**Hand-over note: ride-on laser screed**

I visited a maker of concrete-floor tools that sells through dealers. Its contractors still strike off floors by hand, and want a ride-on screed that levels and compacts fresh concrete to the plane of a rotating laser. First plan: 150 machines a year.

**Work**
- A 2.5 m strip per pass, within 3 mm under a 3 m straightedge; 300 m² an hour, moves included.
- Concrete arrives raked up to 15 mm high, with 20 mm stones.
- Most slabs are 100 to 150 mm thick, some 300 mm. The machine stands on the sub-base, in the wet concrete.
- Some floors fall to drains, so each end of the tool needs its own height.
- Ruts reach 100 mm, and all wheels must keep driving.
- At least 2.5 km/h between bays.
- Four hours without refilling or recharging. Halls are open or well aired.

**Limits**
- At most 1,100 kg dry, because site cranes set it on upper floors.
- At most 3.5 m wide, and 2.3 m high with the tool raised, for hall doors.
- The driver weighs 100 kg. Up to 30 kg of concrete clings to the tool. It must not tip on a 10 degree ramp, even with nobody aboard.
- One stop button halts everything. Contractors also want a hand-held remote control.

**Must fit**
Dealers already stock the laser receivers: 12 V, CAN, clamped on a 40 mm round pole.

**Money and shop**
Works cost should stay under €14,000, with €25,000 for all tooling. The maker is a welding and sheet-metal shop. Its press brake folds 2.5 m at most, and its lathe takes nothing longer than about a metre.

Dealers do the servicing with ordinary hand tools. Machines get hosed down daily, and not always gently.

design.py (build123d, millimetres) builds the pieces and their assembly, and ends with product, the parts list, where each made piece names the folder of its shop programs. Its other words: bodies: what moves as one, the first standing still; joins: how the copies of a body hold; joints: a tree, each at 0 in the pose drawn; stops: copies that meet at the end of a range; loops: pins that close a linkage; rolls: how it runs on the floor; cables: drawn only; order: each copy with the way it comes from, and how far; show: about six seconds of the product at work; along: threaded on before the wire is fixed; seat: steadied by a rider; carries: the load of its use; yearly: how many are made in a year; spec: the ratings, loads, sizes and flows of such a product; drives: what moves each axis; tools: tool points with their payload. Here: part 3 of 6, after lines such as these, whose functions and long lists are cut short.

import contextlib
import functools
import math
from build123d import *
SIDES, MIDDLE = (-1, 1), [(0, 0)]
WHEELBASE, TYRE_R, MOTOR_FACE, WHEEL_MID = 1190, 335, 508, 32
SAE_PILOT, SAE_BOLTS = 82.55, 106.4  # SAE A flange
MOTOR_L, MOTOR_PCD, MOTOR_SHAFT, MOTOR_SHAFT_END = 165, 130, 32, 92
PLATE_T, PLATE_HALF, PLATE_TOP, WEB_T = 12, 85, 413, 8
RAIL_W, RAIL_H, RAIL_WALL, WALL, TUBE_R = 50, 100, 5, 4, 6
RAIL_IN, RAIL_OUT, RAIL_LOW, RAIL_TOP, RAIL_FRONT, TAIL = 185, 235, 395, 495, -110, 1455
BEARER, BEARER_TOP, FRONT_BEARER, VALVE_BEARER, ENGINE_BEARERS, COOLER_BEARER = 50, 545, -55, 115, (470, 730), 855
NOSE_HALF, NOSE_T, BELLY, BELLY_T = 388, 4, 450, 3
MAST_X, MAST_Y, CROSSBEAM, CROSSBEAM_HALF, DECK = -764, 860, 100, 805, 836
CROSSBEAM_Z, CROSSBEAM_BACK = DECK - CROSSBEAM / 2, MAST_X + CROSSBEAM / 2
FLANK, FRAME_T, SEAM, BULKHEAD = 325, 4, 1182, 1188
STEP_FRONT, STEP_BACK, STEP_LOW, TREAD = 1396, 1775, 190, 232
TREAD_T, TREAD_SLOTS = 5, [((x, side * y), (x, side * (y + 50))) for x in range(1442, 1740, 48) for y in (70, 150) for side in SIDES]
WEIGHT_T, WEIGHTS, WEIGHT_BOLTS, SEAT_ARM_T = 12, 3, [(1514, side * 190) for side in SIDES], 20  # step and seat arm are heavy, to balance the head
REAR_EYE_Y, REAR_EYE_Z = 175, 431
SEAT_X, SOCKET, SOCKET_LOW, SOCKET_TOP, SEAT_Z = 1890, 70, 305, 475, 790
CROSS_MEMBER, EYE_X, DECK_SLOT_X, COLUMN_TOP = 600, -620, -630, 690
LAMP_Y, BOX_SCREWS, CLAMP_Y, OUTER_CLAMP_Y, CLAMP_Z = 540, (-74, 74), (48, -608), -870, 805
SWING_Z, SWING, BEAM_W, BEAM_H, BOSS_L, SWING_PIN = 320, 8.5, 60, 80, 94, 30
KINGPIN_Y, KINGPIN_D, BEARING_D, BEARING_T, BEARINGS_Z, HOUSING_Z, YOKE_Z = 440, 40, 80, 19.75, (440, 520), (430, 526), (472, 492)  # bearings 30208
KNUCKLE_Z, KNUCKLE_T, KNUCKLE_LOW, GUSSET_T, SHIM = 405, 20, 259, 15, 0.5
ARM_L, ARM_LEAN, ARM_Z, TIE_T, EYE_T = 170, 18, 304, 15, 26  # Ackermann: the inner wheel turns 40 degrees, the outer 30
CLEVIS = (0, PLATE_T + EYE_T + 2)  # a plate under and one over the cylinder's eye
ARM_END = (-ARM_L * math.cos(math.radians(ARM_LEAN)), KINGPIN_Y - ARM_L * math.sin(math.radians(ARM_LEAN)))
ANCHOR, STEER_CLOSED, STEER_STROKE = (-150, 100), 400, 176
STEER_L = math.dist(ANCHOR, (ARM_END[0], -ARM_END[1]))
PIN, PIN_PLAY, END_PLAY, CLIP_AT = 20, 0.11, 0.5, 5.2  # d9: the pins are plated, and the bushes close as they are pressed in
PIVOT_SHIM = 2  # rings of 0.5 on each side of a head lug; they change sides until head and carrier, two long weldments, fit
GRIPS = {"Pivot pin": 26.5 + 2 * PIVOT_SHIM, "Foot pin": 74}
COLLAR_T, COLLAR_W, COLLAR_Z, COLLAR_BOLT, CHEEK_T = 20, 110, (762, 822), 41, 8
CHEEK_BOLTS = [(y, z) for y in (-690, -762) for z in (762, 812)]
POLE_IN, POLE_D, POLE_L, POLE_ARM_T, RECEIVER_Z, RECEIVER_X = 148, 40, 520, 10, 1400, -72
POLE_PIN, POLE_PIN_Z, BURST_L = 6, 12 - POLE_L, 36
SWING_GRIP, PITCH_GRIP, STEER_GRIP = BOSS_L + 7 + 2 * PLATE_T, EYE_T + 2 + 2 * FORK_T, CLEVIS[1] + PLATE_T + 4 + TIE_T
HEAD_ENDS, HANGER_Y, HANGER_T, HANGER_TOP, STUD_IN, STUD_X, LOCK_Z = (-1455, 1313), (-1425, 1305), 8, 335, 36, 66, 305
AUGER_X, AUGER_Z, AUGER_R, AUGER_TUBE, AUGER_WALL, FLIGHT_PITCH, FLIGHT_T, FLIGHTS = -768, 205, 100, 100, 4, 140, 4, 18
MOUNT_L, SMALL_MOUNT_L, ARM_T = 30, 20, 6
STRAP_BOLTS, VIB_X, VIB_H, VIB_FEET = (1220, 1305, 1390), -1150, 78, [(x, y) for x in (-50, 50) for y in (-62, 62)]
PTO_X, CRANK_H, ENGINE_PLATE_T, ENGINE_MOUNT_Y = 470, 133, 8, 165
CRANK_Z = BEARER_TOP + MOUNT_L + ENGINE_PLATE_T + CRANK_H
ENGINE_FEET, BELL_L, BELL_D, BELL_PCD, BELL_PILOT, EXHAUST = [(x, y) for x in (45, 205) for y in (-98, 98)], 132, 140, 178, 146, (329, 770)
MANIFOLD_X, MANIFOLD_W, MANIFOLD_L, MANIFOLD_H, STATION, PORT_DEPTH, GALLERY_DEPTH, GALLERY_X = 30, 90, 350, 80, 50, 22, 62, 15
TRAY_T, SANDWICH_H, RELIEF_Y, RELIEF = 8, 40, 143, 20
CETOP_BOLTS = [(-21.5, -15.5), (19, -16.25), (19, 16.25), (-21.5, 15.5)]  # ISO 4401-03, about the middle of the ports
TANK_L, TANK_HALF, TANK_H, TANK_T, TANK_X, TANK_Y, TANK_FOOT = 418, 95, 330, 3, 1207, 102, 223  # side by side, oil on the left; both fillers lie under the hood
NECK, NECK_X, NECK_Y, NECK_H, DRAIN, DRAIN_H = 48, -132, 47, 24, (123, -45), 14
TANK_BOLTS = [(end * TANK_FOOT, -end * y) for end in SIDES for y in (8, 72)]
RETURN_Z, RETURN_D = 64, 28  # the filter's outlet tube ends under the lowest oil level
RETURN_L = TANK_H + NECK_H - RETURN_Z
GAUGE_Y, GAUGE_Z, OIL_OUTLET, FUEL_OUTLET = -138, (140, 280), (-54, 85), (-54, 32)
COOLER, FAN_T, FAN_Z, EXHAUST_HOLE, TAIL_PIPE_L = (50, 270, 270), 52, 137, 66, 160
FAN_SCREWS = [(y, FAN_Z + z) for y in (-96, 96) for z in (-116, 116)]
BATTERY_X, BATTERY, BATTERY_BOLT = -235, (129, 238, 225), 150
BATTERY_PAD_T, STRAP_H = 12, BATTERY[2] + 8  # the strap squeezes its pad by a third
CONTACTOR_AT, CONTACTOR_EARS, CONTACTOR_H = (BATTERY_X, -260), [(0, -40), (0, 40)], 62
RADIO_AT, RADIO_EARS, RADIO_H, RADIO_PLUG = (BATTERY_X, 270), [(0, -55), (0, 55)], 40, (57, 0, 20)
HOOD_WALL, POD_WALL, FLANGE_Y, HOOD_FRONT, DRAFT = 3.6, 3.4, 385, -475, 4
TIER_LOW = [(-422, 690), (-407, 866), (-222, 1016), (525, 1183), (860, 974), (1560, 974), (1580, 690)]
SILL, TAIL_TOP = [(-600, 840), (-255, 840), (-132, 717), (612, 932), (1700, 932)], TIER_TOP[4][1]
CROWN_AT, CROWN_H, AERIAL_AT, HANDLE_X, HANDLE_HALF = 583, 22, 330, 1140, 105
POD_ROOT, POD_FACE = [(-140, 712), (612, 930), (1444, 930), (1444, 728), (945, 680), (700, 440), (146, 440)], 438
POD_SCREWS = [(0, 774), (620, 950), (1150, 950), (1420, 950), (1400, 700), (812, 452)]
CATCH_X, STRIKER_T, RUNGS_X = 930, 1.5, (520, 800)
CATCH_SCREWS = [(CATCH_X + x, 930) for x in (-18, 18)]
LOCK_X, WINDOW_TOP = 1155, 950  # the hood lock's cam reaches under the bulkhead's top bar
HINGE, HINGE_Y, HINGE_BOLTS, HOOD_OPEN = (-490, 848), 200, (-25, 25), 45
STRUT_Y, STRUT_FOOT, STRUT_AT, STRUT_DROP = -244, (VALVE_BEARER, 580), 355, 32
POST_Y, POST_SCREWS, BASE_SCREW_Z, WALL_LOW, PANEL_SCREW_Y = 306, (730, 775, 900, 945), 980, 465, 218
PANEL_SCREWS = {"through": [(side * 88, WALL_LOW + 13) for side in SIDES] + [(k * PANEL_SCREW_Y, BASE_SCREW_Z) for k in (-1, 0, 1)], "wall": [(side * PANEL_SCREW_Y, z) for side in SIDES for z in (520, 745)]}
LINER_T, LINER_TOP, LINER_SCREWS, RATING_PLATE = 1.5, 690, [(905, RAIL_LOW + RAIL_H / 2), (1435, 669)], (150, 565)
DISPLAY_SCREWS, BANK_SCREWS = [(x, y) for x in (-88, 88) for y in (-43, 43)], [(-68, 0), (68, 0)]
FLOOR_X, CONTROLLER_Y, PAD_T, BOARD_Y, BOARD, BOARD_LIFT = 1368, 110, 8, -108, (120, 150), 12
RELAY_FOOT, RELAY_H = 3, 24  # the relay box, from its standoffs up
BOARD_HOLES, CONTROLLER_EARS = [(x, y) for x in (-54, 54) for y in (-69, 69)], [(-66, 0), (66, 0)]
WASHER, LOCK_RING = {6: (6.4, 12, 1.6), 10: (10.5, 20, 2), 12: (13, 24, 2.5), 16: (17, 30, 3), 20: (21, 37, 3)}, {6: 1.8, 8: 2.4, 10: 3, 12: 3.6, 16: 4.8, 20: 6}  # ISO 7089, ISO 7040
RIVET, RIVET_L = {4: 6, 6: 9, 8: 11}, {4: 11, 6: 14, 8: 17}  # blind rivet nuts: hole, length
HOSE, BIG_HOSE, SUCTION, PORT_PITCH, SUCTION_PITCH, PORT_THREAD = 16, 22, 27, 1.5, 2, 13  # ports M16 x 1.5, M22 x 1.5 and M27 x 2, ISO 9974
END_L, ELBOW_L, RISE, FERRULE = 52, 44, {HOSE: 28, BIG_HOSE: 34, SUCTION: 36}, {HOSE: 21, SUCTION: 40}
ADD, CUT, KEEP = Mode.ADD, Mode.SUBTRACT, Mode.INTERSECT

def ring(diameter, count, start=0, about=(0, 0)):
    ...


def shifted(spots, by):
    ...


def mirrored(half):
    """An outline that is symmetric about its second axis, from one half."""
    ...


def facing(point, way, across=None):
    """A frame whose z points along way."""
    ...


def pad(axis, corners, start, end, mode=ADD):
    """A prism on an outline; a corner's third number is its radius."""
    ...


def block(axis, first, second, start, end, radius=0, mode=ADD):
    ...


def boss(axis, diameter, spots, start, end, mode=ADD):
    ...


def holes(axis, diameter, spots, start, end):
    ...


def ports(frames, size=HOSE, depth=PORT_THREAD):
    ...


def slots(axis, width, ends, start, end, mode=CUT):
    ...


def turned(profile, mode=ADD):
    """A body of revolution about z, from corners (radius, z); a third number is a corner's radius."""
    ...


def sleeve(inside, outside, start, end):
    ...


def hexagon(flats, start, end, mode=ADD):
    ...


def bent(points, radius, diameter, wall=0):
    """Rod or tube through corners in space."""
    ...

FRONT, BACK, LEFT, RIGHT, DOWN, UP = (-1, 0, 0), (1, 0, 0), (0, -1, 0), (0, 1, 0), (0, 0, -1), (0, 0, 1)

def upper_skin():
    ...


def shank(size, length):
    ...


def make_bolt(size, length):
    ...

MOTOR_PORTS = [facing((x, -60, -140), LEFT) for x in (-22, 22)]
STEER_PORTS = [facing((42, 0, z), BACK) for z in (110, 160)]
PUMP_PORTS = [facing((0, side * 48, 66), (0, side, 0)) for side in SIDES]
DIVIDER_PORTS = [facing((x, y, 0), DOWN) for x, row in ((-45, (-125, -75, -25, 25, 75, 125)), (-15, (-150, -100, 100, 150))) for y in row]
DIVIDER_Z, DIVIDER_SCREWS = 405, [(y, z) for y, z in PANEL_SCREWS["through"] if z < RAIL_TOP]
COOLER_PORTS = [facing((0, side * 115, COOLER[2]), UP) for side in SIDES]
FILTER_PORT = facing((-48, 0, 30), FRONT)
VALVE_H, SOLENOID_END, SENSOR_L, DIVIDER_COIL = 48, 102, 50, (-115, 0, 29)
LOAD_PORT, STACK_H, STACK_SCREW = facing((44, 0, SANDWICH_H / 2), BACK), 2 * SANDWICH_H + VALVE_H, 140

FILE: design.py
def make_hose_end(size=HOSE, elbow=False):
    """Straight, or an elbow that points along x."""
    flats, bore, rise = size + 6, size - 7, RISE[size]
    with BuildPart() as end:
        hexagon(flats, 0, 8)
        shank(size, PORT_THREAD - 1)
        if elbow:
            boss("z", size, MIDDLE, 8, rise + size / 2)
            boss("x", size - 2, [(0, rise)], 0, 16)
            boss("x", flats, [(0, rise)], 14, ELBOW_L)
            holes("x", bore - 0.5, [(0, rise)], 0, ELBOW_L)
        else:
            boss("z", size - 2, MIDDLE, 8, 28)
            hexagon(flats, 11, 24)
            boss("z", FERRULE[size], MIDDLE, 27, END_L)
        holes("z", bore, MIDDLE, -PORT_THREAD, rise + bore / 2 if elbow else END_L)
    return end.part


def make_fuel_cock():
    with BuildPart() as cock:
        add(make_hose_end(elbow=True))
        slots("z", 10, [((0, 0), (0, 34))], RISE[HOSE] + HOSE / 2, RISE[HOSE] + HOSE / 2 + 4, ADD)
    return cock.part


def make_relief_valve():
    with BuildPart() as valve:
        shank(RELIEF, PORT_THREAD - 1)
        boss("z", 12.4, MIDDLE, -48, 0)
        hexagon(24, 0, 10)
        turned([(0, 10), (8, 10), (8, 14), (17, 14), (17, 60), (9, 60), (9, 70), (0, 70)])
        block("z", (0, 27), (-9, 9), 28, 48, 2)
    return valve.part


def make_sandwich_valve():
    with BuildPart() as plate:
        block("z", (-44, 44), (-23, 23), 0, SANDWICH_H, 2)
        boss("x", 22, [(0, SANDWICH_H / 2)], -76, 76)
        holes("z", 5.5, CETOP_BOLTS, 0, SANDWICH_H)
    return plate.part


def make_compensator():
    with BuildPart() as plate:
        block("z", (-44, 44), (-23, 23), 0, SANDWICH_H, 2)
        boss("x", 22, [(0, SANDWICH_H / 2)], -58, 0)
        holes("z", 5.5, CETOP_BOLTS, 0, SANDWICH_H)
        ports([LOAD_PORT], 12)
    return plate.part


def make_pressure_sensor():
    with BuildPart() as sensor:
        shank(12, PORT_THREAD - 1)
        hexagon(19, 0, 8)
        turned([(0, 8), (9, 8), (9, 38), (6, 40), (6, SENSOR_L), (0, SENSOR_L)])
    return sensor.part


def make_burst_valve():
    with BuildPart() as valve:
        shank(HOSE, PORT_THREAD - 1)
        hexagon(22, 0, BURST_L)
        ports([Pos(0, 0, BURST_L)])
        holes("z", 7, MIDDLE, -PORT_THREAD, BURST_L)
    return valve.part


def make_valve():
    with BuildPart() as valve:
        block("z", (-34, 34), (-23, 23), 0, VALVE_H, 3)
        boss("x", 42, [(0, 26)], 10 - SOLENOID_END, SOLENOID_END - 10)
        boss("x", 26, [(0, 26)], -SOLENOID_END, SOLENOID_END)
        block("z", (-30, 30), (-10, 10), VALVE_H, VALVE_H + 22, 2)
        holes("z", 5.5, CETOP_BOLTS, 0, VALVE_H)
    return valve.part


def make_flow_divider():
    with BuildPart() as divider:
        block("y", (-60, 0), (0, 58), -172, 172, 2)
        block("y", (-8, 0), (50, 84), -172, 172)
        boss("x", 36, [DIVIDER_COIL[1:]], DIVIDER_COIL[0], -60)
        holes("x", 6.6, shifted(DIVIDER_SCREWS, (0, -DIVIDER_Z)), -8, 0)
        ports(DIVIDER_PORTS)
    return divider.part


def make_pump():
    """z runs away from the engine."""
    with BuildPart() as pump:
        block("z", (-40, 40), (-48, 48), 12, 112, 22)
        pad("z", [(-72, 0, 13), (0, -62, 44), (72, 0, 13), (0, 62, 44)], 0, 12)
        boss("z", 26, ring(SAE_BOLTS, 2), 0, 12)
        boss("z", 82.5, MIDDLE, -6, 0)
        holes("z", 11, ring(SAE_BOLTS, 2), 0, 12)
        turned([(0, -6), (7.98, -6), (7.98, 9.9), (12.1, 9.9), (12.1, 20.1), (7.98, 20.1), (7.98, 40.2), (0, 40.2)], CUT)
        ports(PUMP_PORTS[:1], SUCTION)
        ports(PUMP_PORTS[1:])
    return pump.part


def make_pump_shaft():
    with BuildPart() as shaft:
        turned([(0, -44), (7.94, -44), (7.94, 10), (12, 10), (12, 20), (7.94, 20), (7.94, 40), (0, 40)])
        block("z", (5, 9.7), (-1.98, 1.98), -42, -16)
    return shaft.part


def make_bell_housing():
    """z = 0 lies at the engine's face; a spigot centres it there, and the pump's pilot in it."""
    r, pilot = BELL_D / 2, SAE_PILOT / 2 + 0.02
    with BuildPart() as bell:
        turned([(r - 6, -3), (BELL_PILOT / 2, -3), (BELL_PILOT / 2, 0), (BELL_PCD / 2 + 15, 0), (BELL_PCD / 2 + 15, 10), (r, 10), (r, BELL_L - 16), (r + 7, BELL_L - 16), (r + 7, BELL_L), (pilot, BELL_L), (pilot, BELL_L - 16), (r - 6, BELL_L - 16)])
        holes("z", 11, ring(BELL_PCD, 4, 45), 0, 10)
        holes("z", 10, ring(SAE_BOLTS, 2, 90), BELL_L - 16, BELL_L)
    return bell.part


def make_coupling():
    """z = 0 lies at the engine's face."""
    with BuildPart() as coupling:
        turned([(14.3, 24), (26, 24), (26, 52), (32.5, 52), (32.5, 86), (22, 86), (22, 116), (7.95, 116), (7.95, 86), (0, 86), (0, 72), (14.3, 72)])
        block("z", (0, 17.3), (-3.18, 3.18), 24, 72, mode=CUT)
        block("z", (0, 9.9), (-2, 2), 86, 116, mode=CUT)
        holes("x", 6, [(0, 38)], 17, 26)
    return coupling.part


def make_oil_cooler():
    deep, wide, high = COOLER
    with BuildPart() as cooler:
        block("z", (-deep / 2, deep / 2), (-ENGINE_MOUNT_Y - 16, ENGINE_MOUNT_Y + 16), 0, 4, 4)
        block("z", (-deep / 2, deep / 2), (-wide / 2, wide / 2), 4, high, 4)
        slots("x", 8, [((y, 38), (y, high - 36)) for y in range(-119, 120, 14)], -deep / 2, deep / 2)
        holes("z", 11, [(0, side * ENGINE_MOUNT_Y) for side in SIDES], 0, 4)
        holes("x", 6, FAN_SCREWS, deep / 2 - 14, deep / 2)
        ports(COOLER_PORTS)
    return cooler.part


def make_cooler_fan():
    """z = 0 lies on the cooler's core; the rotor is drawn as one with its guard."""
    with BuildPart() as fan:
        block("z", (-130, 130), (-130, 130), 0, 4, 10)
        boss("z", 244, MIDDLE, 4, FAN_T - 6)
        holes("z", 236, MIDDLE, 0, FAN_T)
        boss("z", 92, MIDDLE, 8, FAN_T)
        for diameter in range(110, 236, 22):
            sleeve(diameter - 3, diameter + 3, FAN_T - 9, FAN_T - 6)
        with PolarLocations(80, 7):
            with Locations(Pos(0, 0, FAN_T - 7.5)):
                Box(80, 4, 3)
            with Locations(Pos(-3, 0, 23) * Rot(30, 0, 0)):
                Box(72, 44, 2)
        holes("z", 6.6, shifted(FAN_SCREWS, (0, -FAN_Z)), 0, 4)
    return fan.part


def make_strainer():
    with BuildPart() as strainer:
        turned([(0, -150), (21, -150), (21, -18), (NECK / 2, -18), (NECK / 2, 0), (0, 0)])
        hexagon(55, 0, 14)
        ports([Pos(0, 0, 14)], SUCTION)
        holes("z", 22, MIDDLE, -147, 14)
        slots("x", 14, [((0, -135), (0, -45))], -25, 25)  # the mesh is left out
    return strainer.part


def make_filler_cap():
    with BuildPart() as cap:
        turned([(0, -16), (NECK / 2, -16), (NECK / 2, 0), (36, 0), (36, 26, 6), (0, 26)])
        holes("z", 10, ring(78, 10), 0, 30)
    return cap.part


def make_return_filter():
    with BuildPart() as case:
        turned([(0, -105), (21, -105), (21, -18), (NECK / 2, -18), (NECK / 2, 0), (38, 0), (38, 52), (30, 60), (0, 60)])
        sleeve(RETURN_D - 3, RETURN_D, -RETURN_L, -105)
        boss("x", 30, [(0, 30)], -48, 0)
        hexagon(24, 60, 70)
        ports([FILTER_PORT])
    return case.part


def make_level_sender():
    with BuildPart() as sender:
        turned([(0, -280), (11, -280), (11, -18), (NECK / 2, -18), (NECK / 2, 0), (0, 0)])
        hexagon(55, 0, 12)
        boss("z", 14, MIDDLE, 12, 26)
    return sender.part


def make_sight_gauge():
    with BuildPart() as gauge:
        slots("z", 30, [[(0, z) for z in GAUGE_Z]], 0, 16, ADD)
        holes("z", 12.5, [(0, z) for z in GAUGE_Z], 0, 16)
    return gauge.part


def make_gauge_screw():
    with BuildPart() as screw:
        add(make_bolt(12, 30))
        holes("z", 5, MIDDLE, -30, -4)
        holes("x", 4, [(0, -8)], -7, 7)
    return screw.part


def make_grommet(hole, length):
    r = hole / 2
    with BuildPart() as grommet:
        turned([(r - 3, -length), (r + 0.5, -length), (r + 0.5, 0), (r + 3, 0), (r + 3, 2), (r - 3, 2)])
    return grommet.part


def make_edge_trim():
    ends = [((0, 90), (0, 310))]
    with BuildPart() as trim:
        slots("z", 92, ends, -6, 2, ADD)
        slots("z", 94, ends, -4, 0)
        slots("z", 80, ends, -4, 0, ADD)
        slots("z", 76, ends, -6, 2)
    return trim.part


def make_hose_clamp():
    """One of the two halves; z = 0 is the parting."""
    with BuildPart() as half:
        block("z", (-34, 34), (-15, 15), 0, 22, 2)
        holes("y", 17, [(-17, 0), (17, 0)], -15, 15)
        holes("z", 9, MIDDLE, 0, 22)
    return half.part


# ---------------------------------------------------------------- bought: engine and electrics
SILENCER_Y, STARTER, EARTH, FUEL_INLET, ENGINE_PLUG = 225, (95, -160, -20), (20, 137, -90), (262, 178, 70), (262, -178, 70)


SILENCER_Z, HEADERS_X = EXHAUST[1] - CRANK_Z, {-1: -100, 1: -30}


def make_engine():
    """From the middle of the power take-off's face."""
    with BuildPart() as engine:
        block("x", (-125, 125), (-CRANK_H + 14, 110), 0, 235, 36)
        block("z", (22, 228), (-118, 118), -CRANK_H, -CRANK_H + 40, 10)
        for side in SIDES:
            bank = Plane((112, 0, 0), x_dir=BACK, z_dir=(0, side, 1))
            block(bank, (-52, 52), (-52, 52), 100, 236, 20)
            for fin in range(140, 206, 13):
                block(bank, (-68, 68), (-64, 64), fin, fin + 4, 16)
            run = HEADERS_X[side]
            bent([(80, side * 142, 142), (run, side * 142, 142), (run, SILENCER_Y, 142), (run, SILENCER_Y, SILENCER_Z + 20)], 32, 30)
        boss("x", 320, [(0, 30)], 235, 325)
        boss("x", 190, MIDDLE, 325, 335)
        block("z", (95, 300), (-105, 105), 180, 290, 30)
        block("z", (120, 230), (-45, 45), 100, 180, 10)
        boss("x", 76, [(STARTER[1] + 12, STARTER[2])], STARTER[0] + 14, 240)
        boss("x", 10, [STARTER[1:]], STARTER[0], STARTER[0] + 14)
        boss("y", 10, [(EARTH[0], EARTH[2])], 100, EARTH[1])
        boss("y", 74, [(150, -50)], 120, 195)
        for x, y, z in (FUEL_INLET, ENGINE_PLUG):
            boss("y", 16, [(x, z)], 0, y)
        holes("x", BELL_PILOT + 0.1, MIDDLE, 0, 4)
        turned_room = [(0, 0), (14.33, 0), (14.33, 19.9), (22.1, 19.9), (22.1, 40.1), (14.33, 40.1), (14.33, 80.2), (0, 80.2)]
        with BuildSketch(Plane.XY) as room:
            Polygon(*[(z, r) for r, z in turned_room], align=None)
        revolve(room.sketch, Axis.X, mode=CUT)
        holes("x", 10, ring(BELL_PCD, 4, 45), 0, 20)
        holes("z", 10, ENGINE_FEET, -CRANK_H, 26 - CRANK_H)
    return engine.part


def make_silencer():
    with BuildPart() as silencer:
        boss("x", 120, [(SILENCER_Y, SILENCER_Z)], -230, 0)
        boss("y", 35, [(EXHAUST[0] - PTO_X, SILENCER_Z)], SILENCER_Y, SILENCER_Y + 90)
        holes("z", 31, [(x, SILENCER_Y) for x in HEADERS_X.values()], SILENCER_Z + 20, SILENCER_Z + 70)
    return silencer.part


def make_silencer_guard():
    """A bright shell with 13 of air inside, which keeps the silencer's glow off the covers and hoses."""
    axis = [(SILENCER_Y, SILENCER_Z)]
    with BuildPart() as guard:
        boss("x", 148, axis, -238, -2)
        holes("x", 146, axis, -237, -3)
        holes("x", 120, axis, -3, 0)
        holes("y", 64, [(EXHAUST[0] - PTO_X, SILENCER_Z)], SILENCER_Y, SILENCER_Y + 90)
        for x in HEADERS_X.values():
            block("z", (x - 19, x + 19), (SILENCER_Y - 55, SILENCER_Y + 19), SILENCER_Z + 30, SILENCER_Z + 80, 8, CUT)
    return guard.part


def make_pipe_clamp():
    with BuildPart() as clamp:
        sleeve(35, 38, -20, 20)
        block("z", (-8, 8), (18, 30), -16, 16)
    return clamp.part


def make_main_fuse():
    """On the starter's stud, which lies along x."""
    with BuildPart() as fuse:
        block("x", (-40, 10), (-11, 11), 4, 14, 3)
        holes("x", 10, MIDDLE, 0, 14)
    return fuse.part


def make_isolator():
    """On the battery's minus post."""
    with BuildPart() as switch:
        block("z", (-15, 15), (-15, 48), 0, 18, 4)
        boss("z", 34, [(0, 28)], 18, 40)
        holes("z", 18, MIDDLE, 0, 18)
    return switch.part


def make_post_fuse():
    """On the battery's plus post."""
    with BuildPart() as fuse:
        block("z", (-13, 13), (-48, 15), 0, 18, 4)
        block("z", (-11, 11), (-44, -20), 18, 30, 2)
        holes("z", 18, MIDDLE, 0, 18)
    return fuse.part


def make_contactor():
    with BuildPart() as case:
        slots("z", 20, [CONTACTOR_EARS], 0, 3, ADD)
        block("z", (-30, 30), (-24, 24), 0, CONTACTOR_H - 12, 4)
        boss("z", 10, [(-16, 0), (16, 0)], 0, CONTACTOR_H)
        holes("z", 6.6, CONTACTOR_EARS, 0, 3)
    return case.part


def make_crankshaft():
    with BuildPart() as shaft:
        turned([(0, -80), (14.29, -80), (14.29, -40), (22, -40), (22, -20), (14.29, -20), (14.29, 71), (0, 71)])
        block("z", (10, 17.1), (-3.16, 3.16), 26, 68)
    return shaft.part


BATTERY_POLES = [(-38, side * 92) for side in SIDES]


def make_battery():
    with BuildPart() as battery:
        block("z", (-BATTERY[0] / 2, BATTERY[0] / 2), (-BATTERY[1] / 2, BATTERY[1] / 2), 0, BATTERY[2], 6)
        chamfer(battery.faces().sort_by(Axis.Z)[-1].edges(), 3)
        boss("z", 18, BATTERY_POLES, BATTERY[2], BATTERY[2] + 18)
    return battery.part


def make_battery_pad():  # drawn free
    with BuildPart() as strip:
        block("z", (-20, 20), (-110, 110), -BATTERY_PAD_T, 0)
    return strip.part


def make_vibrator():
    """Along z; its feet lie at y = -VIB_H."""
    with BuildPart() as case:
        turned([(0, -62), (56, -62), (60, -58), (60, -48), (55, -46), (55, 46), (60, 48), (60, 58), (56, 62), (0, 62)])
        for angle in range(-30, 211, 20):
            with Locations(Rot(0, 0, angle) * Pos(56, 0, 0)):
                Box(10, 4, 90)
        for z in (-50, 50):
            pad("z", mirrored([(76, -VIB_H), (76, 12 - VIB_H), (48, 12 - VIB_H), (44, -30)]), z - 12, z + 12)
        block("z", (-76, 76), (-VIB_H, 8 - VIB_H), -50, 50)
        block("y", (-28, 28), (-28, 28), 50, 80, 5)
        holes("y", 11, [(y, x) for x, y in VIB_FEET], -VIB_H, 12 - VIB_H)
        holes("z", 17.08, MIDDLE, -62, 62)
    return case.part


def make_vibrator_cover():
    with BuildPart() as cover:
        turned([(51, 0), (55, 0), (55, 4), (52, 4), (52, 76, 12), (0, 76), (0, 75), (51, 75, 11)])
    return cover.part


def make_vibrator_rotor():
    with BuildPart() as rotor:
        boss("z", 17, MIDDLE, -112, 112)
        for side in SIDES:
            boss("z", 30, MIDDLE, side * 62.1, side * 110)
            boss("z", 52, [(0, -19)], side * 80, side * 108)
    return rotor.part


RECEIVER_HALF, RECEIVER_H, RECEIVER_LOW = (38, 72), 276, -105


def receiver_windows():
    """The four corners' frames, z outward."""
    return [facing((RECEIVER_X + sx * (RECEIVER_HALF[0] - 11), sy * (RECEIVER_HALF[1] - 11), RECEIVER_LOW + RECEIVER_H / 2), (sx, sy, 0), UP) for sx in SIDES for sy in SIDES]


def make_receiver():
    (a, b), top = RECEIVER_HALF, RECEIVER_LOW + RECEIVER_H
    outline = mirrored([(a - 22, -b, 8), (a, 22 - b, 8), (a, b - 22, 8), (a - 22, b, 8)])
    with BuildPart() as case:
        pad("z", [(x + RECEIVER_X, y, r) for x, y, r in outline], RECEIVER_LOW, top)
        fillet(case.faces().sort_by(Axis.Z)[-1].edges(), 7)
        for frame in receiver_windows():
            slots(Plane(frame), 22, [((-108, 0), (108, 0))], -3, 1)
        pad("y", [(RECEIVER_X + a - 1, -62), (-22, -62), (-10, -36), (34, -30), (46, 0), (34, 30), (-10, 36), (-22, 62), (RECEIVER_X + a - 1, 62)], -28, 28)
        holes("z", POLE_D + 0.3, MIDDLE, -70, 70)
        holes("x", 10, MIDDLE, 0, 46)
        boss("z", 20, [(RECEIVER_X - 12, 0), (RECEIVER_X + 16, 0)], RECEIVER_LOW - 14, RECEIVER_LOW)
    return case.part


def make_receiver_window():
    with BuildPart() as window:
        slots("z", 22, [((-108, 0), (108, 0))], -3, 1, ADD)
    return window.part


def make_tee_screw():
    with BuildPart() as screw:
        boss("z", 10, MIDDLE, 0, 40)
        boss("z", 18, MIDDLE, 36, 54)
        slots("z", 14, [((-24, 0), (24, 0))], 42, 54, ADD)
    return screw.part


def make_tilt_sensor():
    with BuildPart() as sensor:
        block("z", (-22, 22), (-54, 54), 0, 5, 6)
        block("z", (-22, 22), (-32, 32), 5, 32, 5)
        boss("z", 14, MIDDLE, 32, 44)
        holes("z", 6.6, [(0, -44), (0, 44)], 0, 5)
    return sensor.part


LAMP_Z = 62


def make_lamp():
    with BuildPart() as lamp:
        block("x", (-55, 55), (LAMP_Z - 34, LAMP_Z + 34), -24, 26, 8)
        slots("x", 5, [((y, LAMP_Z - 24), (y, LAMP_Z + 24)) for y in (-42, -30, -18, 18, 30, 42)], 12, 26)
        block("x", (-48, 48), (LAMP_Z - 27, LAMP_Z + 27), -24, -21, 5, CUT)
        block("z", (-14, 14), (-20, 20), 0, LAMP_Z - 30, 4)
        shank(8, 18)
    return lamp.part


def make_lamp_lens():
    with BuildPart() as lens:
        block("x", (-48, 48), (LAMP_Z - 27, LAMP_Z + 27), -24, -21, 5)
        boss("x", 22, [(y, LAMP_Z + z) for y in (-30, 0, 30) for z in (-13, 13)], -25.5, -24)
    return lens.part


JUNCTION = (40, 60, 58)

def make_junction_box():
    a, b, top = JUNCTION
    with BuildPart() as case:
        block("z", (-a, a), (-b, b), 0, top - 14, 6)
        block("z", (1 - a, a - 1), (1 - b, b - 1), top - 14, top - 13, 5)
        block("z", (-a, a), (-b, b), top - 13, top, 6)
        slots("z", 20, [[(0, y) for y in BOX_SCREWS]], 0, 3, ADD)
        holes("z", 6.6, [(0, y) for y in BOX_SCREWS], 0, 3)
        boss("y", 18, [(x, 24) for x in (-22, 22)], -b - 12, b + 12)
        boss("x", 18, [(y, 24) for y in (-30, 30)], -a - 12, a + 12)
        boss("x", 18, [(y, 24) for y in (-10, 10)], 0, a + 12)
    return case.part


def make_radio():
    with BuildPart() as case:
        block("z", (-45, 45), (-42, 42), 0, RADIO_H - 10, 6)
        slots("z", 20, [RADIO_EARS], 0, 3, ADD)
        holes("z", 6.6, RADIO_EARS, 0, 3)
        boss("z", 12, MIDDLE, RADIO_H - 10, RADIO_H)
        boss("x", 14, [RADIO_PLUG[1:]], 0, RADIO_PLUG[0])
    return case.part


CONTROLLER_H = 42


def make_controller():
    with BuildPart() as case:
        block("z", (-56, 56), (-70, 70), 0, CONTROLLER_H - 10, 6)
        block("z", (-44, 44), (-60, 60), CONTROLLER_H - 10, CONTROLLER_H, 3)
        slots("z", 20, [CONTROLLER_EARS], 0, 5, ADD)
        holes("z", 6.6, CONTROLLER_EARS, 0, 5)
    return case.part


def make_relay_box():
    """z = 0 lies on the standoffs, between which its body hangs."""
    a, b, notch = BOARD[0] / 2, BOARD[1] / 2, 15
    with BuildPart() as case:
        block("z", (-a, a), (-b, b), 0, RELAY_FOOT)
        block("z", (-a, a), (notch - b, b - notch), 1 - BOARD_LIFT, RELAY_H)
        block("z", (notch - a, a - notch), (-b, b), 0, RELAY_H)
        holes("z", 3.2, BOARD_HOLES, 0, RELAY_FOOT)
    return case.part


# ---------------------------------------------------------------- bought: controls, seat and fittings
STEM_L, GAUGE_L = 42, 48


def make_control(kind):
    """For a hole of 22.5, IEC 60947-5-1."""
    heads = {
        "button": [(14.5, 0), (14.5, 9), (12, 9), (12, 17, 2), (0, 17)],
        "mushroom": [(14.5, 0), (14.5, 14), (20, 14), (20, 26, 8), (0, 28)],
        "stop": [(14.5, 0), (14.5, 20), (27, 22), (27, 36, 9), (0, 40)],
        "knob": [(17, 0), (17, 4), (14, 6), (13, 24, 2), (0, 24)],
        "key": [(14.5, 0), (14.5, 6, 2), (0, 6)],
    }
    with BuildPart() as control:
        turned([(0, -STEM_L), (10, -STEM_L), (10, -14), (11, -14), (11, 0), *heads[kind]])
        if kind == "key":
            block("y", (-4, 4), (6, 20), -1, 1)
            boss("y", 26, [(0, 30)], -2.5, 2.5)
            holes("y", 8, [(0, 35)], -3, 3)
        if kind == "knob":
            block("z", (-16, 16), (-3, 3), 4, 28, 2)
    return control.part


def make_ring_nut(thread):
    with BuildPart() as nut:
        hexagon(thread + 5, 0, 5)
        holes("z", thread, MIDDLE, 0, 5)
    return nut.part


def make_gauge():
    with BuildPart() as gauge:
        turned([(0, -GAUGE_L), (25, -GAUGE_L), (25, -20), (26, -20), (26, 0), (30, 0), (29, 6), (25, 6), (24, 3), (0, 3)])
        block("z", (-1, 1), (-4, 20), 3, 4)
    return gauge.part


def make_display():
    with BuildPart() as display:
        block("z", (-96, 96), (-51, 51), 0, 10, 9)
        block("z", (-79, 79), (-39, 39), -GAUGE_L, 0, 3)
        block("z", (-76, 34), (-34, 34), 8.5, 10, 3, CUT)
        boss("z", 28, [(62, 16)], 10, 22)
        boss("z", 11, [(x, y) for x in (53, 71) for y in (-14, -30)], 10, 12)
        holes("z", 4.5, DISPLAY_SCREWS, 0, 10)
    return display.part


def make_rocker_bank():
    with BuildPart() as bank:
        block("z", (-75, 75), (-24, 24), 0, 4, 5)
        block("z", (-59, 59), (-17, 17), -STEM_L, 0, 3)
        for x in (-45, -15, 15, 45):
            pad("x", [(-19, 4), (19, 4), (19, 16), (0, 11), (-19, 12)], x - 12, x + 12)
        holes("z", 4.5, BANK_SCREWS, 0, 4)
    return bank.part


def make_joystick():
    with BuildPart() as stick:
        slots("z", 34, [((0, -14), (0, 14))], 0, 4, ADD)
        turned([(0, -14), (11.5, -14), (11.5, 4), (17, 4), (17, 10), (13, 14), (15, 18), (11, 22), (13, 26), (8, 31), (8, 36), (11, 44), (11, 58, 5), (0, 58)])
        holes("z", 4.5, [(0, -24), (0, 24)], 0, 4)
    return stick.part


def make_grip():
    with BuildPart() as grip:
        turned([(10.65, -92), (17, -92), (17, -88), (14, -86), (15, -45), (14, -6), (16, -4), (16, 3, 2), (0, 3), (0, 0), (10.65, 0)])
    return grip.part


def make_thumb_screw():
    with BuildPart() as screw:
        turned([(0, 0), (11, 0), (11, 8, 2), (0, 8)])
        shank(6, 16)
    return screw.part


def make_seat_column():
    length = COLUMN_TOP - SOCKET_LOW
    with BuildPart() as column:
        turned([(0, 0), (23, 0), (25, 2), (25, length - 3), (22, length), (14.04, length), (14.04, length - 99.9), (18.1, length - 99.9), (18.1, length - 110.1), (0, length - 110.1)])
        holes("z", 10, MIDDLE, 0, 22)
    return column.part


def make_seat_spindle():
    with BuildPart() as spindle:
        turned([(0, -110), (18, -110), (18, -100), (14, -100), (14, SEAT_Z - COLUMN_TOP + 8), (0, SEAT_Z - COLUMN_TOP + 8)])
    return spindle.part


def make_seat():
    """A dish with an open hoop for a back."""
    with BuildPart() as seat:
        with BuildSketch(Plane.XZ) as section:
            with BuildLine():
                ThreePointArc((0, 14), (118, 34), (192, 98))
                Line((192, 98), (178, 102))
                ThreePointArc((178, 102), (110, 46), (0, 28))
                Line((0, 28), (0, 14))
            make_face()
        revolve(section.sketch, Axis.Z)
        with Locations(Pos(14, 0, 134) * Rot(0, -12, 0)):
            add(Solid.revolve(Face(Wire([Edge.make_ellipse(13, 24, Plane((196, 0, 0), x_dir=BACK, z_dir=LEFT))])), 360, Axis.Z))
        turned([(0, -24), (22, -24), (30, 4), (70, 8), (70, 24), (0, 20)])
        bent([(10, 0, -4), (70, 40, -8), (120, 70, -70)], 30, 8)
        boss(Plane((120, 70, -70), z_dir=(50, 30, -62)), 18, MIDDLE, -6, 50)
        holes("z", 27.92, MIDDLE, -24, 8)  # a self-locking taper, drawn straight
    return seat.part


HINGE_LEAF, HINGE_HALF = 28, 38


def hinge_leaf(side, level):
    """About its pin; side 1 lies on the hood."""
    block("z", sorted((side * 9, side * (HINGE_LEAF + 10))), (-HINGE_HALF, HINGE_HALF), level, level + 4, 2)
    holes("z", 6.6, [(side * HINGE_LEAF, y) for y in HINGE_BOLTS], level, level + 4)


def make_deck_leaf():
    with BuildPart() as leaf:
        hinge_leaf(-1, DECK - HINGE[1])
        for side in SIDES:
            pad("y", [(-16, DECK - HINGE[1]), (0, DECK - HINGE[1]), (0, 0), (-6, 0)], side * 18.2, side * (HINGE_HALF - 3))
            boss("y", 14, MIDDLE, side * 18.2, side * (HINGE_HALF - 3))
        boss("y", 6, MIDDLE, -20, 20)
    return leaf.part


def make_hood_leaf():
    level = SILL[0][1] + HOOD_WALL - HINGE[1]
    with BuildPart() as leaf:
        hinge_leaf(1, level)
        block("y", (0, 12), (level, level + 4), -18, 18)
        boss("y", 14, MIDDLE, -18, 18)
        holes("y", 6.1, MIDDLE, -18, 18)
    return leaf.part


def make_bow_handle():
    with BuildPart() as handle:
        bent([(0, -HANDLE_HALF, 0), (0, -HANDLE_HALF, 42), (0, HANDLE_HALF, 42), (0, HANDLE_HALF, 0)], 18, 12)
        holes("z", 6, [(0, side * HANDLE_HALF) for side in SIDES], 0, 14)
    return handle.part


def make_aerial():
    with BuildPart() as aerial:
        turned([(0, 0), (14, 0), (13, 8), (5, 18), (4, 40), (1.5, 44), (1.5, 150), (0, 150)])
        shank(6, 14)
    return aerial.part


def make_seam_trim():
    with BuildPart() as trim:
        add(upper_skin())
        block("z", (SEAM + 1, BULKHEAD), (-FLANGE_Y, FLANGE_Y), 670, 1300, mode=KEEP)
    return trim.part


def make_hood_catch():
    """z = 0 is its pole face, on which the hood rests."""
    with BuildPart() as catch:
        block("z", (-30, 30), (-6, 6), -60, 0)
        holes("y", 4.5, shifted(CATCH_SCREWS, (-CATCH_X, STRIKER_T + HOOD_WALL - TIER_LOW[4][1])), -6, 6)
    return catch.part


LOCK_CAM = WINDOW_TOP - 0.2 - TAIL_TOP


def make_hood_lock():
    """z = 0 lies on the hood; its flange is inside, its nut outside."""
    with BuildPart() as case:
        turned([(5.05, 7), (11, 7), (11, -HOOD_WALL), (17, -HOOD_WALL), (17, -HOOD_WALL - 3), (11, -HOOD_WALL - 3), (11, LOCK_CAM + 4), (5.05, LOCK_CAM + 4)])
    return case.part


def make_lock_cam():
    with BuildPart() as cam:
        turned([(0, LOCK_CAM), (8, LOCK_CAM), (8, LOCK_CAM + 3.9), (5, LOCK_CAM + 3.9), (5, 7.1), (8, 7.1), (8, 9), (0, 9)])
        block("z", (-10, 10), (-2.5, 2.5), 9, 20, 2)
        slots("z", 20, [((0, 0), (BULKHEAD - LOCK_X - 1, 0))], LOCK_CAM - 4, LOCK_CAM, ADD)
    return cam.part


def make_striker():
    with BuildPart() as plate:
        block("z", (-40, 40), (-5, 30), 0, STRIKER_T, 4)
    return plate.part


def make_rating_plate():
    with BuildPart() as plate:
        block("x", (-50, 50), (-48, 48), 0, 1, 4)
    return plate.part


# ---------------------------------------------------------------- putting together
PLACES, BODIES, JOINS, ORDER = {}, {"chassis": []}, [], []
BENCH, LINK = [ORDER], ["chassis"]
HERE, FLIP = Location(), Rot(180, 0, 0)
HAND = {-1: "left", 1: "right"}


def numbers(vector):
    return [round(c, 4) + 0.0 for c in Vector(vector)]


def point(frame, *local):
    return (frame * Pos(*local)).position


def way_of(frame, *local):
    return point(frame, *(local or UP)) - frame.position


def turn(side):
    """Swings a piece that is drawn for the right round to the left."""
    return Rot(0, 0, 90 - 90 * side)


def across(way, level, spots):
    """Frames on a face square to one of the machine's axes."""
    axis = [abs(c) for c in way].index(1)
    return [facing((*spot[:axis], level, *spot[axis:]), way) for spot in spots]


def over(frame, spots, z=0):
    return [frame * Pos(*spot, z) for spot in spots]


def behind(frames, grip):
    return [frame * Pos(0, 0, -grip) * FLIP for frame in frames]


def copy_of(name, at, link=None):
    PLACES.setdefault(name, []).append(at)
    copy = f"{name}-{len(PLACES[name])}"
    BODIES.setdefault(link or LINK[-1], []).append(copy)
    return copy


def step(copies, way, travel):
    """way: where it comes from, or a list of moves from its place outward."""
    if not BENCH[-1]:
        BENCH[-1].append({"put": copies})
    elif isinstance(way, list):
        BENCH[-1].append({"put": copies, "path": [numbers(move) for move in way]})
    else:
        BENCH[-1].append({"put": copies, "from": numbers(way), "travel": travel})


def put(name, at, way=None, travel=60, link=None, **joins):
    copy = copy_of(name, at, link)
    step([copy], way or way_of(at), travel)
    JOINS.extend([copy, other, kind] for kind, others in joins.items() for other in ([others] if isinstance(others, str) else others))
    return copy


def put_all(name, frames, travel, link=None, way=None):
    copies = [copy_of(name, frame, link) for frame in frames]
    step(copies, way or way_of(frames[0]), travel)
    return copies


def put_unit(parts, way, travel):
    copies = [copy_of(*part) for part in parts]
    step(copies, way, travel)
    return copies


def fasten(kind, size, length, frames, washer=False, nut=None, link=None, way=None):
    """Screws on a face; nut is the grip, beyond which a lock nut sits."""
    rise = WASHER[size][2] if washer else 0
    if washer:
        put_all(f"Washer M{size}", frames, 10, link)
    copies = put_all(f"{kind} M{size}x{length}", [frame * Pos(0, 0, rise) for frame in frames], length + 2, link, way)
    if nut:
        put_all(f"Lock nut M{size}", behind(frames, nut), length - nut + 2, link)
    return copies


def rivet_nuts(size, frames, host):
    for frame in frames:
        put(f"Rivet nut M{size}", frame, travel=RIVET_L[size] + 2, crimp=host)


def wind(name, at):
    """A strip that is laid round in its groove, or along its edge."""
    copy = copy_of(name, at)
    BENCH[-1].append({"put": [copy], "in_place": "wound"})
    return copy


def pin(name, frame, way=None, washer_way=None, shim=False, **joins):
    """A clevis pin from its head's face, with washer and clip."""
    copy = put(name, frame, way, GRIPS[name] + 16, **joins)
    if shim:
        put("Pivot shims", behind([frame], GRIPS[name] - PIVOT_SHIM)[0], travel=18)
    put("Washer M20", behind([frame], GRIPS[name])[0], washer_way, 16)
    put("R-clip", frame * Pos(0, 0, -GRIPS[name] - CLIP_AT), way_of(frame, *FRONT), 40, clamp=copy)


def bolted_pin(name, frame, grip, size, way=None, nut_way=None):
    put(name, frame, way, grip + 2 * size)
    put(f"Washer M{size}", behind([frame], grip + END_PLAY)[0], nut_way, 2 * size)
    put(f"Lock nut M{size}", behind([frame], grip + END_PLAY + WASHER[size][2])[0], nut_way, 30)


def hose_end(frame, swivel=None, size=HOSE, way=None, name=None):
    """Screws a hose's end into a port, straight or as an elbow, and gives the hose's start."""
    kind = {HOSE: "Hose", BIG_HOSE: "Large hose", SUCTION: "Suction hose"}[size]
    if swivel is None:
        put(f"{kind} end", frame, travel=14)
        return LINK[-1], point(frame, 0, 0, END_L), way_of(frame)
    frame = facing(frame.position, way_of(frame), swivel)
    put(name or f"{kind} elbow", frame, way, 14)
    return LINK[-1], point(frame, ELBOW_L, 0, RISE[size]), Vector(swivel).normalized()


@contextlib.contextmanager
def link(name):
    LINK.append(name)
    yield
    LINK.pop()


@contextlib.contextmanager
def aside(name, way, travel=0):
    """What is built on the bench, and then put in as one."""
    BENCH.append([])
    yield
    steps = BENCH.pop()
    BENCH[-1].append({"group": name, "steps": steps})
    if len(BENCH[-1]) == 1:
        BENCH[-1].append({"put": [f"@{name}"]})
    else:
        step([f"@{name}"], way, travel)


def wheel_frame(x, side):
    return facing((x, side * MOTOR_FACE, TYRE_R), (0, side, 0), (-side, 0, 0))


def mast_frame(side):
    return Pos(MAST_X, side * MAST_Y) * Rot(0, 0, -90 * side)


def hanger_frame(side):
    return facing((AUGER_X, HANGER_Y[side > 0], AUGER_Z), (0, side, 0), (-side, 0, 0))


ENDS, NAMED = {}, {}  # where the hoses start; the copies that joints, stops and drives name
WEB_X, FRAME_Y, CHEEK_X = PLATE_HALF - WEB_T / 2, FLANK - FRAME_T / 2, (CROSSBEAM + CHEEK_T) / 2
RAIL_Y, RAIL_Z, HANGER_X = RAIL_IN + RAIL_W / 2, RAIL_LOW + RAIL_H / 2, BOSS_L / 2 + 3.5 + PLATE_T / 2
AXLE, ENGINE = Pos(WHEELBASE, 0), Pos(PTO_X, 0, CRANK_Z)
SILENCER_OUTLET, CONTACTOR = facing((EXHAUST[0], SILENCER_Y + 90, EXHAUST[1]), RIGHT), Pos(*CONTACTOR_AT, BELLY + BELLY_T)
RADIO = Pos(*RADIO_AT, BELLY + BELLY_T)


def weld_chassis():
    first = put("Rail", Pos(0, -RAIL_Y, RAIL_Z) * FLIP)
    members = [put("Cross member", Pos(x, 0, RAIL_Z) * turn(side), RIGHT, weld=first) for x, side in ((CROSS_MEMBER, -1), (TANK_X + TANK_FOOT, 1), (TANK_X - TANK_FOOT, -1))]
    rails = NAMED["rails"] = [first, put("Rail", Pos(0, RAIL_Y, RAIL_Z), RIGHT, weld=members)]
    webs = [put("Axle web", Pos(side * WEB_X, 0), DOWN, 120, weld=rails) for side in SIDES]
    covers = [put("Axle cover", Pos(0, 0, PLATE_TOP) * turn(side), weld=[*webs, rail]) for side, rail in zip(SIDES, rails)]
    for side, cover in zip(SIDES, covers):
        put("Motor plate", wheel_frame(0, side), weld=[*webs, cover])
        hanger = put("Axle hanger", AXLE * Pos(side * HANGER_X, 0), DOWN, 120, weld=rails)
    put("Pin keeper", AXLE * Pos(HANGER_X + PLATE_T / 2, 0), BACK, 20, weld=hanger)
    for side in SIDES:
        put("Rear eye", Pos(TAIL, side * REAR_EYE_Y, REAR_EYE_Z), BACK, weld=members[1])
    level = BEARER_TOP - BEARER / 2
    front = put("Front bearer", Pos(FRONT_BEARER, 0, level), weld=rails)
    bearers = [put("Bearer", Pos(x, 0, level), weld=rails) for x in (VALVE_BEARER, *ENGINE_BEARERS)]
    put("Cooler bearer", Pos(COOLER_BEARER, 0, level), weld=rails)
    put("Valve tray", Pos(MANIFOLD_X, 0, BEARER_TOP), weld=[front, bearers[0]])
    put("Strut lug", Pos(STRUT_FOOT[0], STRUT_Y - 24, BEARER_TOP), weld=bearers[0])
    bulkhead = put("Bulkhead", Pos(BULKHEAD, 0), weld=rails)
    NAMED["frames"] = []
    for side in SIDES:
        frame = put("Side frame", Pos(0, side * FRAME_Y), (0, side, 0), weld=[*bearers, bulkhead])
        put("Tail post", Pos(TAIL, side * POST_Y), BACK, weld=frame)
        NAMED["frames"].append(frame)
    for x in RUNGS_X:
        put("Cable rung", Pos(x, FRAME_T - FLANK + 7.5), RIGHT, 20, weld=NAMED["frames"][0])
    belly = put("Belly plate", HERE, FRONT, weld=rails)
    for side in SIDES:
        put("Battery stop", Pos(BATTERY_X + side * (BATTERY[0] / 2 + 3.3), 0, BELLY + BELLY_T), weld=belly)
    cheeks = [put("Nose cheek", Pos(0, side * (NOSE_HALF + NOSE_T / 2)), (0, side, 0), weld=[front, belly, cover]) for side, cover in zip(SIDES, covers)]
    for side, cheek in zip(SIDES, cheeks):
        put("Cheek strap", Pos(0, side * (NOSE_HALF + 1.5 * NOSE_T)), (0, side, 0), weld=cheek)
    rib = put("Nose rib", HERE, weld=belly)
    deck = put("Nose deck", Pos(0, 0, DECK), weld=[rib, *cheeks])
    put("Lifting eye", Pos(EYE_X, 0, DECK), weld=deck)
    beam = put("Crossbeam", Pos(MAST_X, 0, CROSSBEAM_Z), FRONT, weld=[deck, rib, *cheeks])
    for frame in across(FRONT, MAST_X, CHEEK_BOLTS):
        put("Crush sleeve", frame, travel=CROSSBEAM + 5, weld=beam)
    for side in SIDES:
        put("Right cheek", Pos(MAST_X + side * CHEEK_X, 0), (side, 0, 0), weld=beam)
    sides = [put("Step side", Pos(0, side * (RAIL_OUT + 4)), (0, side, 0), weld=rail) for side, rail in zip(SIDES, rails)]
    tread = NAMED["tread"] = put("Tread", HERE, DOWN, weld=sides)
    arms = [put("Seat arm", Pos(0, side * (SOCKET - SEAT_ARM_T) / 2), weld=tread) for side in (0, *SIDES)]
    put("Seat arm cover", HERE, weld=arms)
    socket = put("Seat socket", Pos(SEAT_X, 0), BACK, weld=arms)
    put("Socket top", Pos(SEAT_X, 0, SOCKET_TOP), weld=socket)
    put("Socket foot", Pos(SEAT_X, 0, SOCKET_LOW - 6), DOWN, weld=socket)
    low = [spot for spot in PANEL_SCREWS["through"] if spot[1] < RAIL_TOP]  # after coating: the threads in thin walls
    rivet_nuts(6, across(FRONT, CROSS_MEMBER - RAIL_W / 2, low), members[0])
    rivet_nuts(6, across(BACK, TAIL, low), members[1])
    rivet_nuts(6, across(UP, BELLY + BELLY_T, shifted(CONTACTOR_EARS, CONTACTOR_AT) + shifted(RADIO_EARS, RADIO_AT)), belly)
    for side, frame, rail in zip(SIDES, NAMED["frames"], rails):
        rivet_nuts(6, across((0, side, 0), side * RAIL_OUT, LINER_SCREWS[:1]), rail)
        put("Arch liner", Pos(0, side * (RAIL_OUT + LINER_T / 2)), [(0, side * 30, 0), (0, 0, -520)])
        fasten("Button screw", 6, 16, across((0, side, 0), side * (RAIL_OUT + LINER_T), LINER_SCREWS[:1]), way=[(0, side * 20, 0), (0, 0, -280)])
        for x, y in TANK_BOLTS:
            rivet_nuts(8, [Pos(TANK_X + x, side * TANK_Y + y, RAIL_TOP)], members[1 if x > 0 else 2])
        rivet_nuts(6, across((0, side, 0), side * FLANK, POD_SCREWS), frame)
        rivet_nuts(8, [Pos(BATTERY_X, side * BATTERY_BOLT, BELLY + BELLY_T)], belly)
        rivet_nuts(6, across(UP, DECK, [(HINGE[0] - HINGE_LEAF, side * HINGE_Y + y) for y in HINGE_BOLTS]), deck)
        JOINS.append([wind("Edge trim", Pos(DECK_SLOT_X, 0, DECK) * turn(side)), deck, "clamp"])
    rivet_nuts(8, across(UP, DECK, [(MAST_X, side * LAMP_Y) for side in SIDES]) + across(FRONT, MAST_X - CROSSBEAM / 2, [(y, CLAMP_Z) for y in CLAMP_Y]), beam)
    rivet_nuts(6, across(UP, DECK, [(MAST_X, y) for y in BOX_SCREWS]), beam)
    for k in range(WEIGHTS):
        put("Step weight", Pos(0, 0, TREAD - TREAD_T - k * WEIGHT_T), DOWN)
    fasten("Bolt", 12, 60, across(DOWN, TREAD - TREAD_T - WEIGHTS * WEIGHT_T, WEIGHT_BOLTS), nut=TREAD_T + WEIGHTS * WEIGHT_T)


def fit_wheel_motor(name, frame, way, swivel):
    NAMED[name] = put_unit([("Wheel motor", frame), ("Wheel motor shaft", frame, name)], way, 200)
    fasten("Bolt", 12, 30, over(frame, ring(MOTOR_PCD, 4, 45), PLATE_T))
    ENDS[name] = [hose_end(frame * port, swivel) for port in MOTOR_PORTS]


def build_knuckle(side):
    at = AXLE * Pos(0, side * KINGPIN_Y) * turn(side)
    frame = wheel_frame(WHEELBASE, side)
    top = put("Knuckle top", at * Pos(0, 0, KNUCKLE_Z))
    put("Kingpin", at * Pos(0, 0, KNUCKLE_Z), weld=top)
    gussets = [put("Knuckle gusset", at * Pos(way * side * (PLATE_HALF - GUSSET_T / 2), 0), DOWN, weld=top) for way in SIDES]
    floor = put("Knuckle floor", at * Pos(0, 0, KNUCKLE_LOW), DOWN, weld=gussets)
    put("Motor plate", frame, weld=[top, floor, *gussets])
    for z in CLEVIS:
        arm = put("Steering arm", AXLE * Pos(0, side * KINGPIN_Y, ARM_Z + z + PLATE_T / 2) * (FLIP if side < 0 else HERE), FRONT, weld=gussets[0])
    put("Pin stop", AXLE * Pos(ARM_END[0], side * ARM_END[1], ARM_Z + CLEVIS[1] + PLATE_T), weld=arm)
    fit_wheel_motor(f"{HAND[side]} rear wheel", frame, (0, -side, 0), (0, -side, 0))


def build_rear_axle():
    at = AXLE * Pos(0, 0, SWING_Z)
    beam = NAMED["axle beam"] = put("Axle beam", at)
    tube = put("Swing boss", facing(at.position, BACK), travel=100, weld=beam)
    lugs = [put("Anchor lug", AXLE * Pos(0, 0, ARM_Z + z), FRONT, weld=beam) for z in CLEVIS]
    put("Pin stop", facing(point(AXLE, *ANCHOR, ARM_Z), DOWN), weld=lugs[0])
    NAMED["axle cheeks"], housings = [], []
    for side in SIDES:
        cheeks = [put("Axle cheek", AXLE * Pos(way * (BEAM_W / 2 + 5), 0) * turn(side), (way, 0, 0), 30, weld=beam) for way in SIDES]
        yoke = AXLE * Pos(0, side * KINGPIN_Y) * turn(side)
        plate = put("Yoke plate", yoke, weld=cheeks)
        housings.append(put("Kingpin housing", yoke, DOWN, 70, weld=plate))
        NAMED["axle cheeks"].append(cheeks[0])
    for way in SIDES:
        put("Swing bush", facing(point(at, way * BOSS_L / 2, 0, 0), (way, 0, 0)), travel=45, press=tube)
    for side, housing in zip(SIDES, housings):
        knuckle, axis = f"{HAND[side]} knuckle", AXLE * Pos(0, side * KINGPIN_Y)
        for seat, way in ((axis * Pos(0, 0, BEARINGS_Z[0]), DOWN), (axis * Pos(0, 0, BEARINGS_Z[1]) * FLIP, UP)):
            cup, _ = put_unit([("Bearing cup", seat), ("Bearing cone", seat, knuckle)], way, 35)
            JOINS.append([cup, housing, "press"])
        put("Kingpin seal", axis * Pos(0, 0, HOUSING_Z[0] + 1), DOWN, 15, press=housing)
        with link(knuckle):
            with aside(knuckle, DOWN, 120):
                build_knuckle(side)
            put("Shim pack", axis * Pos(0, 0, BEARINGS_Z[1] - SHIM), travel=15)
            put("Kingpin washer", axis * Pos(0, 0, BEARINGS_Z[1]), travel=15)
            fasten("Bolt", 16, 35, [axis * Pos(0, 0, BEARINGS_Z[1] + 6)])
        put("Dust cap", axis * Pos(0, 0, HOUSING_Z[1]), travel=20, press=housing)
    level = ARM_Z + PLATE_T + 1 + EYE_T / 2
    anchor, eye_at = point(AXLE, *ANCHOR, level), point(AXLE, ARM_END[0], -ARM_END[1], level)
    run = (eye_at - anchor).normalized()
    barrel = facing(anchor, run, (run.Y, -run.X, 0))
    NAMED["steering"] = put_unit([("Steering cylinder", barrel, "steering barrel"), ("Steering rod", barrel * Pos(0, 0, STEER_L), "steering rod")], FRONT, 120)
    with link("steering barrel"):
        ENDS["steering"] = [hose_end(barrel * port) for port in STEER_PORTS]
    bolted_pin("Cylinder pin", facing(point(AXLE, *ANCHOR, ARM_Z), DOWN), PITCH_GRIP, 16)
    tie_top = ARM_Z - 4
    with link("tie rod"), aside("tie rod", DOWN, 40):
        rod = put("Tie rod", AXLE * Pos(ARM_END[0], 0, tie_top))
        for side in SIDES:
            put("Tie rod bush", AXLE * Pos(ARM_END[0], side * ARM_END[1], tie_top), travel=20, press=rod)
    for side in SIDES:
        with link(f"{HAND[side]} knuckle"):
            bolted_pin("Steering pin", AXLE * Pos(ARM_END[0], side * ARM_END[1], tie_top - TIE_T + STEER_GRIP), STEER_GRIP, 16)
    return anchor, eye_at, run


def fit_power_unit():
    mounts = [(x, side * ENGINE_MOUNT_Y) for x in ENGINE_BEARERS for side in SIDES]
    put_all("Large mount", across(UP, BEARER_TOP, mounts), 30)
    put_all("Lock nut M10", behind(across(UP, BEARER_TOP, mounts), WALL), BEARER + 5)
    put("Engine plate", Pos(0, 0, BEARER_TOP + MOUNT_L))
    fasten("Bolt", 10, 20, across(UP, CRANK_Z - CRANK_H, mounts))
    face = facing(ENGINE.position, FRONT)
    pump = face * Pos(0, 0, BELL_L) * Rot(0, 0, -90)
    with aside("power unit", UP, 500):
        NAMED["engine"] = put_unit([("Engine", ENGINE), ("Crankshaft", face, "crank"), ("Silencer", ENGINE), ("Silencer guard", ENGINE)], UP, 0)
        put("Main fuse", ENGINE * Pos(*STARTER), FRONT, 15)
        put("Coupling", face, link="crank")
        fasten("Set screw", 6, 8, [face * facing((25.1, 0, 38), BACK)], link="crank")
        put("Bell housing", face, travel=130)
        fasten("Bolt", 10, 25, over(face, ring(BELL_PCD, 4, 45), 10))
        put_unit([("Pump", pump), ("Pump shaft", pump * Rot(0, 0, 90), "crank")], FRONT, 50)
        fasten("Bolt", 10, 30, over(pump, ring(SAE_BOLTS, 2), 12))
        ENDS["pump"] = [hose_end(pump * PUMP_PORTS[0], size=SUCTION), hose_end(pump * PUMP_PORTS[1], DOWN)]
    fasten("Bolt", 10, 30, across(DOWN, BEARER_TOP + MOUNT_L, shifted(ENGINE_FEET, (PTO_X, 0))))
    NAMED["pipe clamp"] = put("Pipe clamp", SILENCER_OUTLET, travel=30, clamp=NAMED["engine"][2])
    cooler = Pos(COOLER_BEARER, 0, BEARER_TOP)
    with aside("cooler", UP, 450):
        put("Oil cooler", cooler)
        put("Cooler fan", cooler * facing((COOLER[0] / 2, 0, FAN_Z), BACK))
        fasten("Bolt", 6, 16, [cooler * frame for frame in across(BACK, COOLER[0] / 2 + 4, FAN_SCREWS)])
    feet = over(cooler, [(0, side * ENGINE_MOUNT_Y) for side in SIDES], 4)
    fasten("Bolt", 10, 25, feet)
    put_all("Lock nut M10", behind(feet, 4 + WALL), BEARER + 5)
    ENDS["cooler"] = [hose_end(cooler * port, swivel) for port, swivel in zip(COOLER_PORTS, (LEFT, LEFT))]
    battery = Pos(BATTERY_X, 0, BELLY + BELLY_T)
    cells = put("Battery", battery, travel=400)
    with aside("battery strap", UP, 400):
        strap = put("Battery strap", battery)
        put("Battery pad", battery * Pos(0, 0, STRAP_H), DOWN, 240, glue=strap)
    fasten("Bolt", 8, 20, over(battery, [(0, side * BATTERY_BOLT) for side in SIDES], 3))
    put("Isolator", battery * Pos(*BATTERY_POLES[1], BATTERY[2]), travel=25, clamp=cells)
    put("Post fuse", battery * Pos(*BATTERY_POLES[0], BATTERY[2]), travel=25, clamp=cells)
    put("Contactor", CONTACTOR, travel=400)
    fasten("Bolt", 6, 20, over(CONTACTOR, CONTACTOR_EARS, 3))
    put("Radio", RADIO, travel=400)
    fasten("Bolt", 6, 20, over(RADIO, RADIO_EARS, 3))


def fit_tail_pipe():
    put("Exhaust grommet", facing((EXHAUST[0], POD_FACE, EXHAUST[1]), RIGHT), travel=15, press="Right pod-1")
    with aside("tail pipe", RIGHT, 150):
        pipe = put("Tail pipe", SILENCER_OUTLET)
        JOINS.append([wind("Heat wrap", SILENCER_OUTLET * Pos(0, 0, 24)), pipe, "tie"])
    JOINS.append([NAMED["pipe clamp"], pipe, "clamp"])


FUNCTIONS = ("travel", "pitch", "left lift", "auger", "right lift", "steering")  # the manifold's stations from left to right
MANIFOLD = Pos(MANIFOLD_X, 0, BEARER_TOP + TRAY_T)
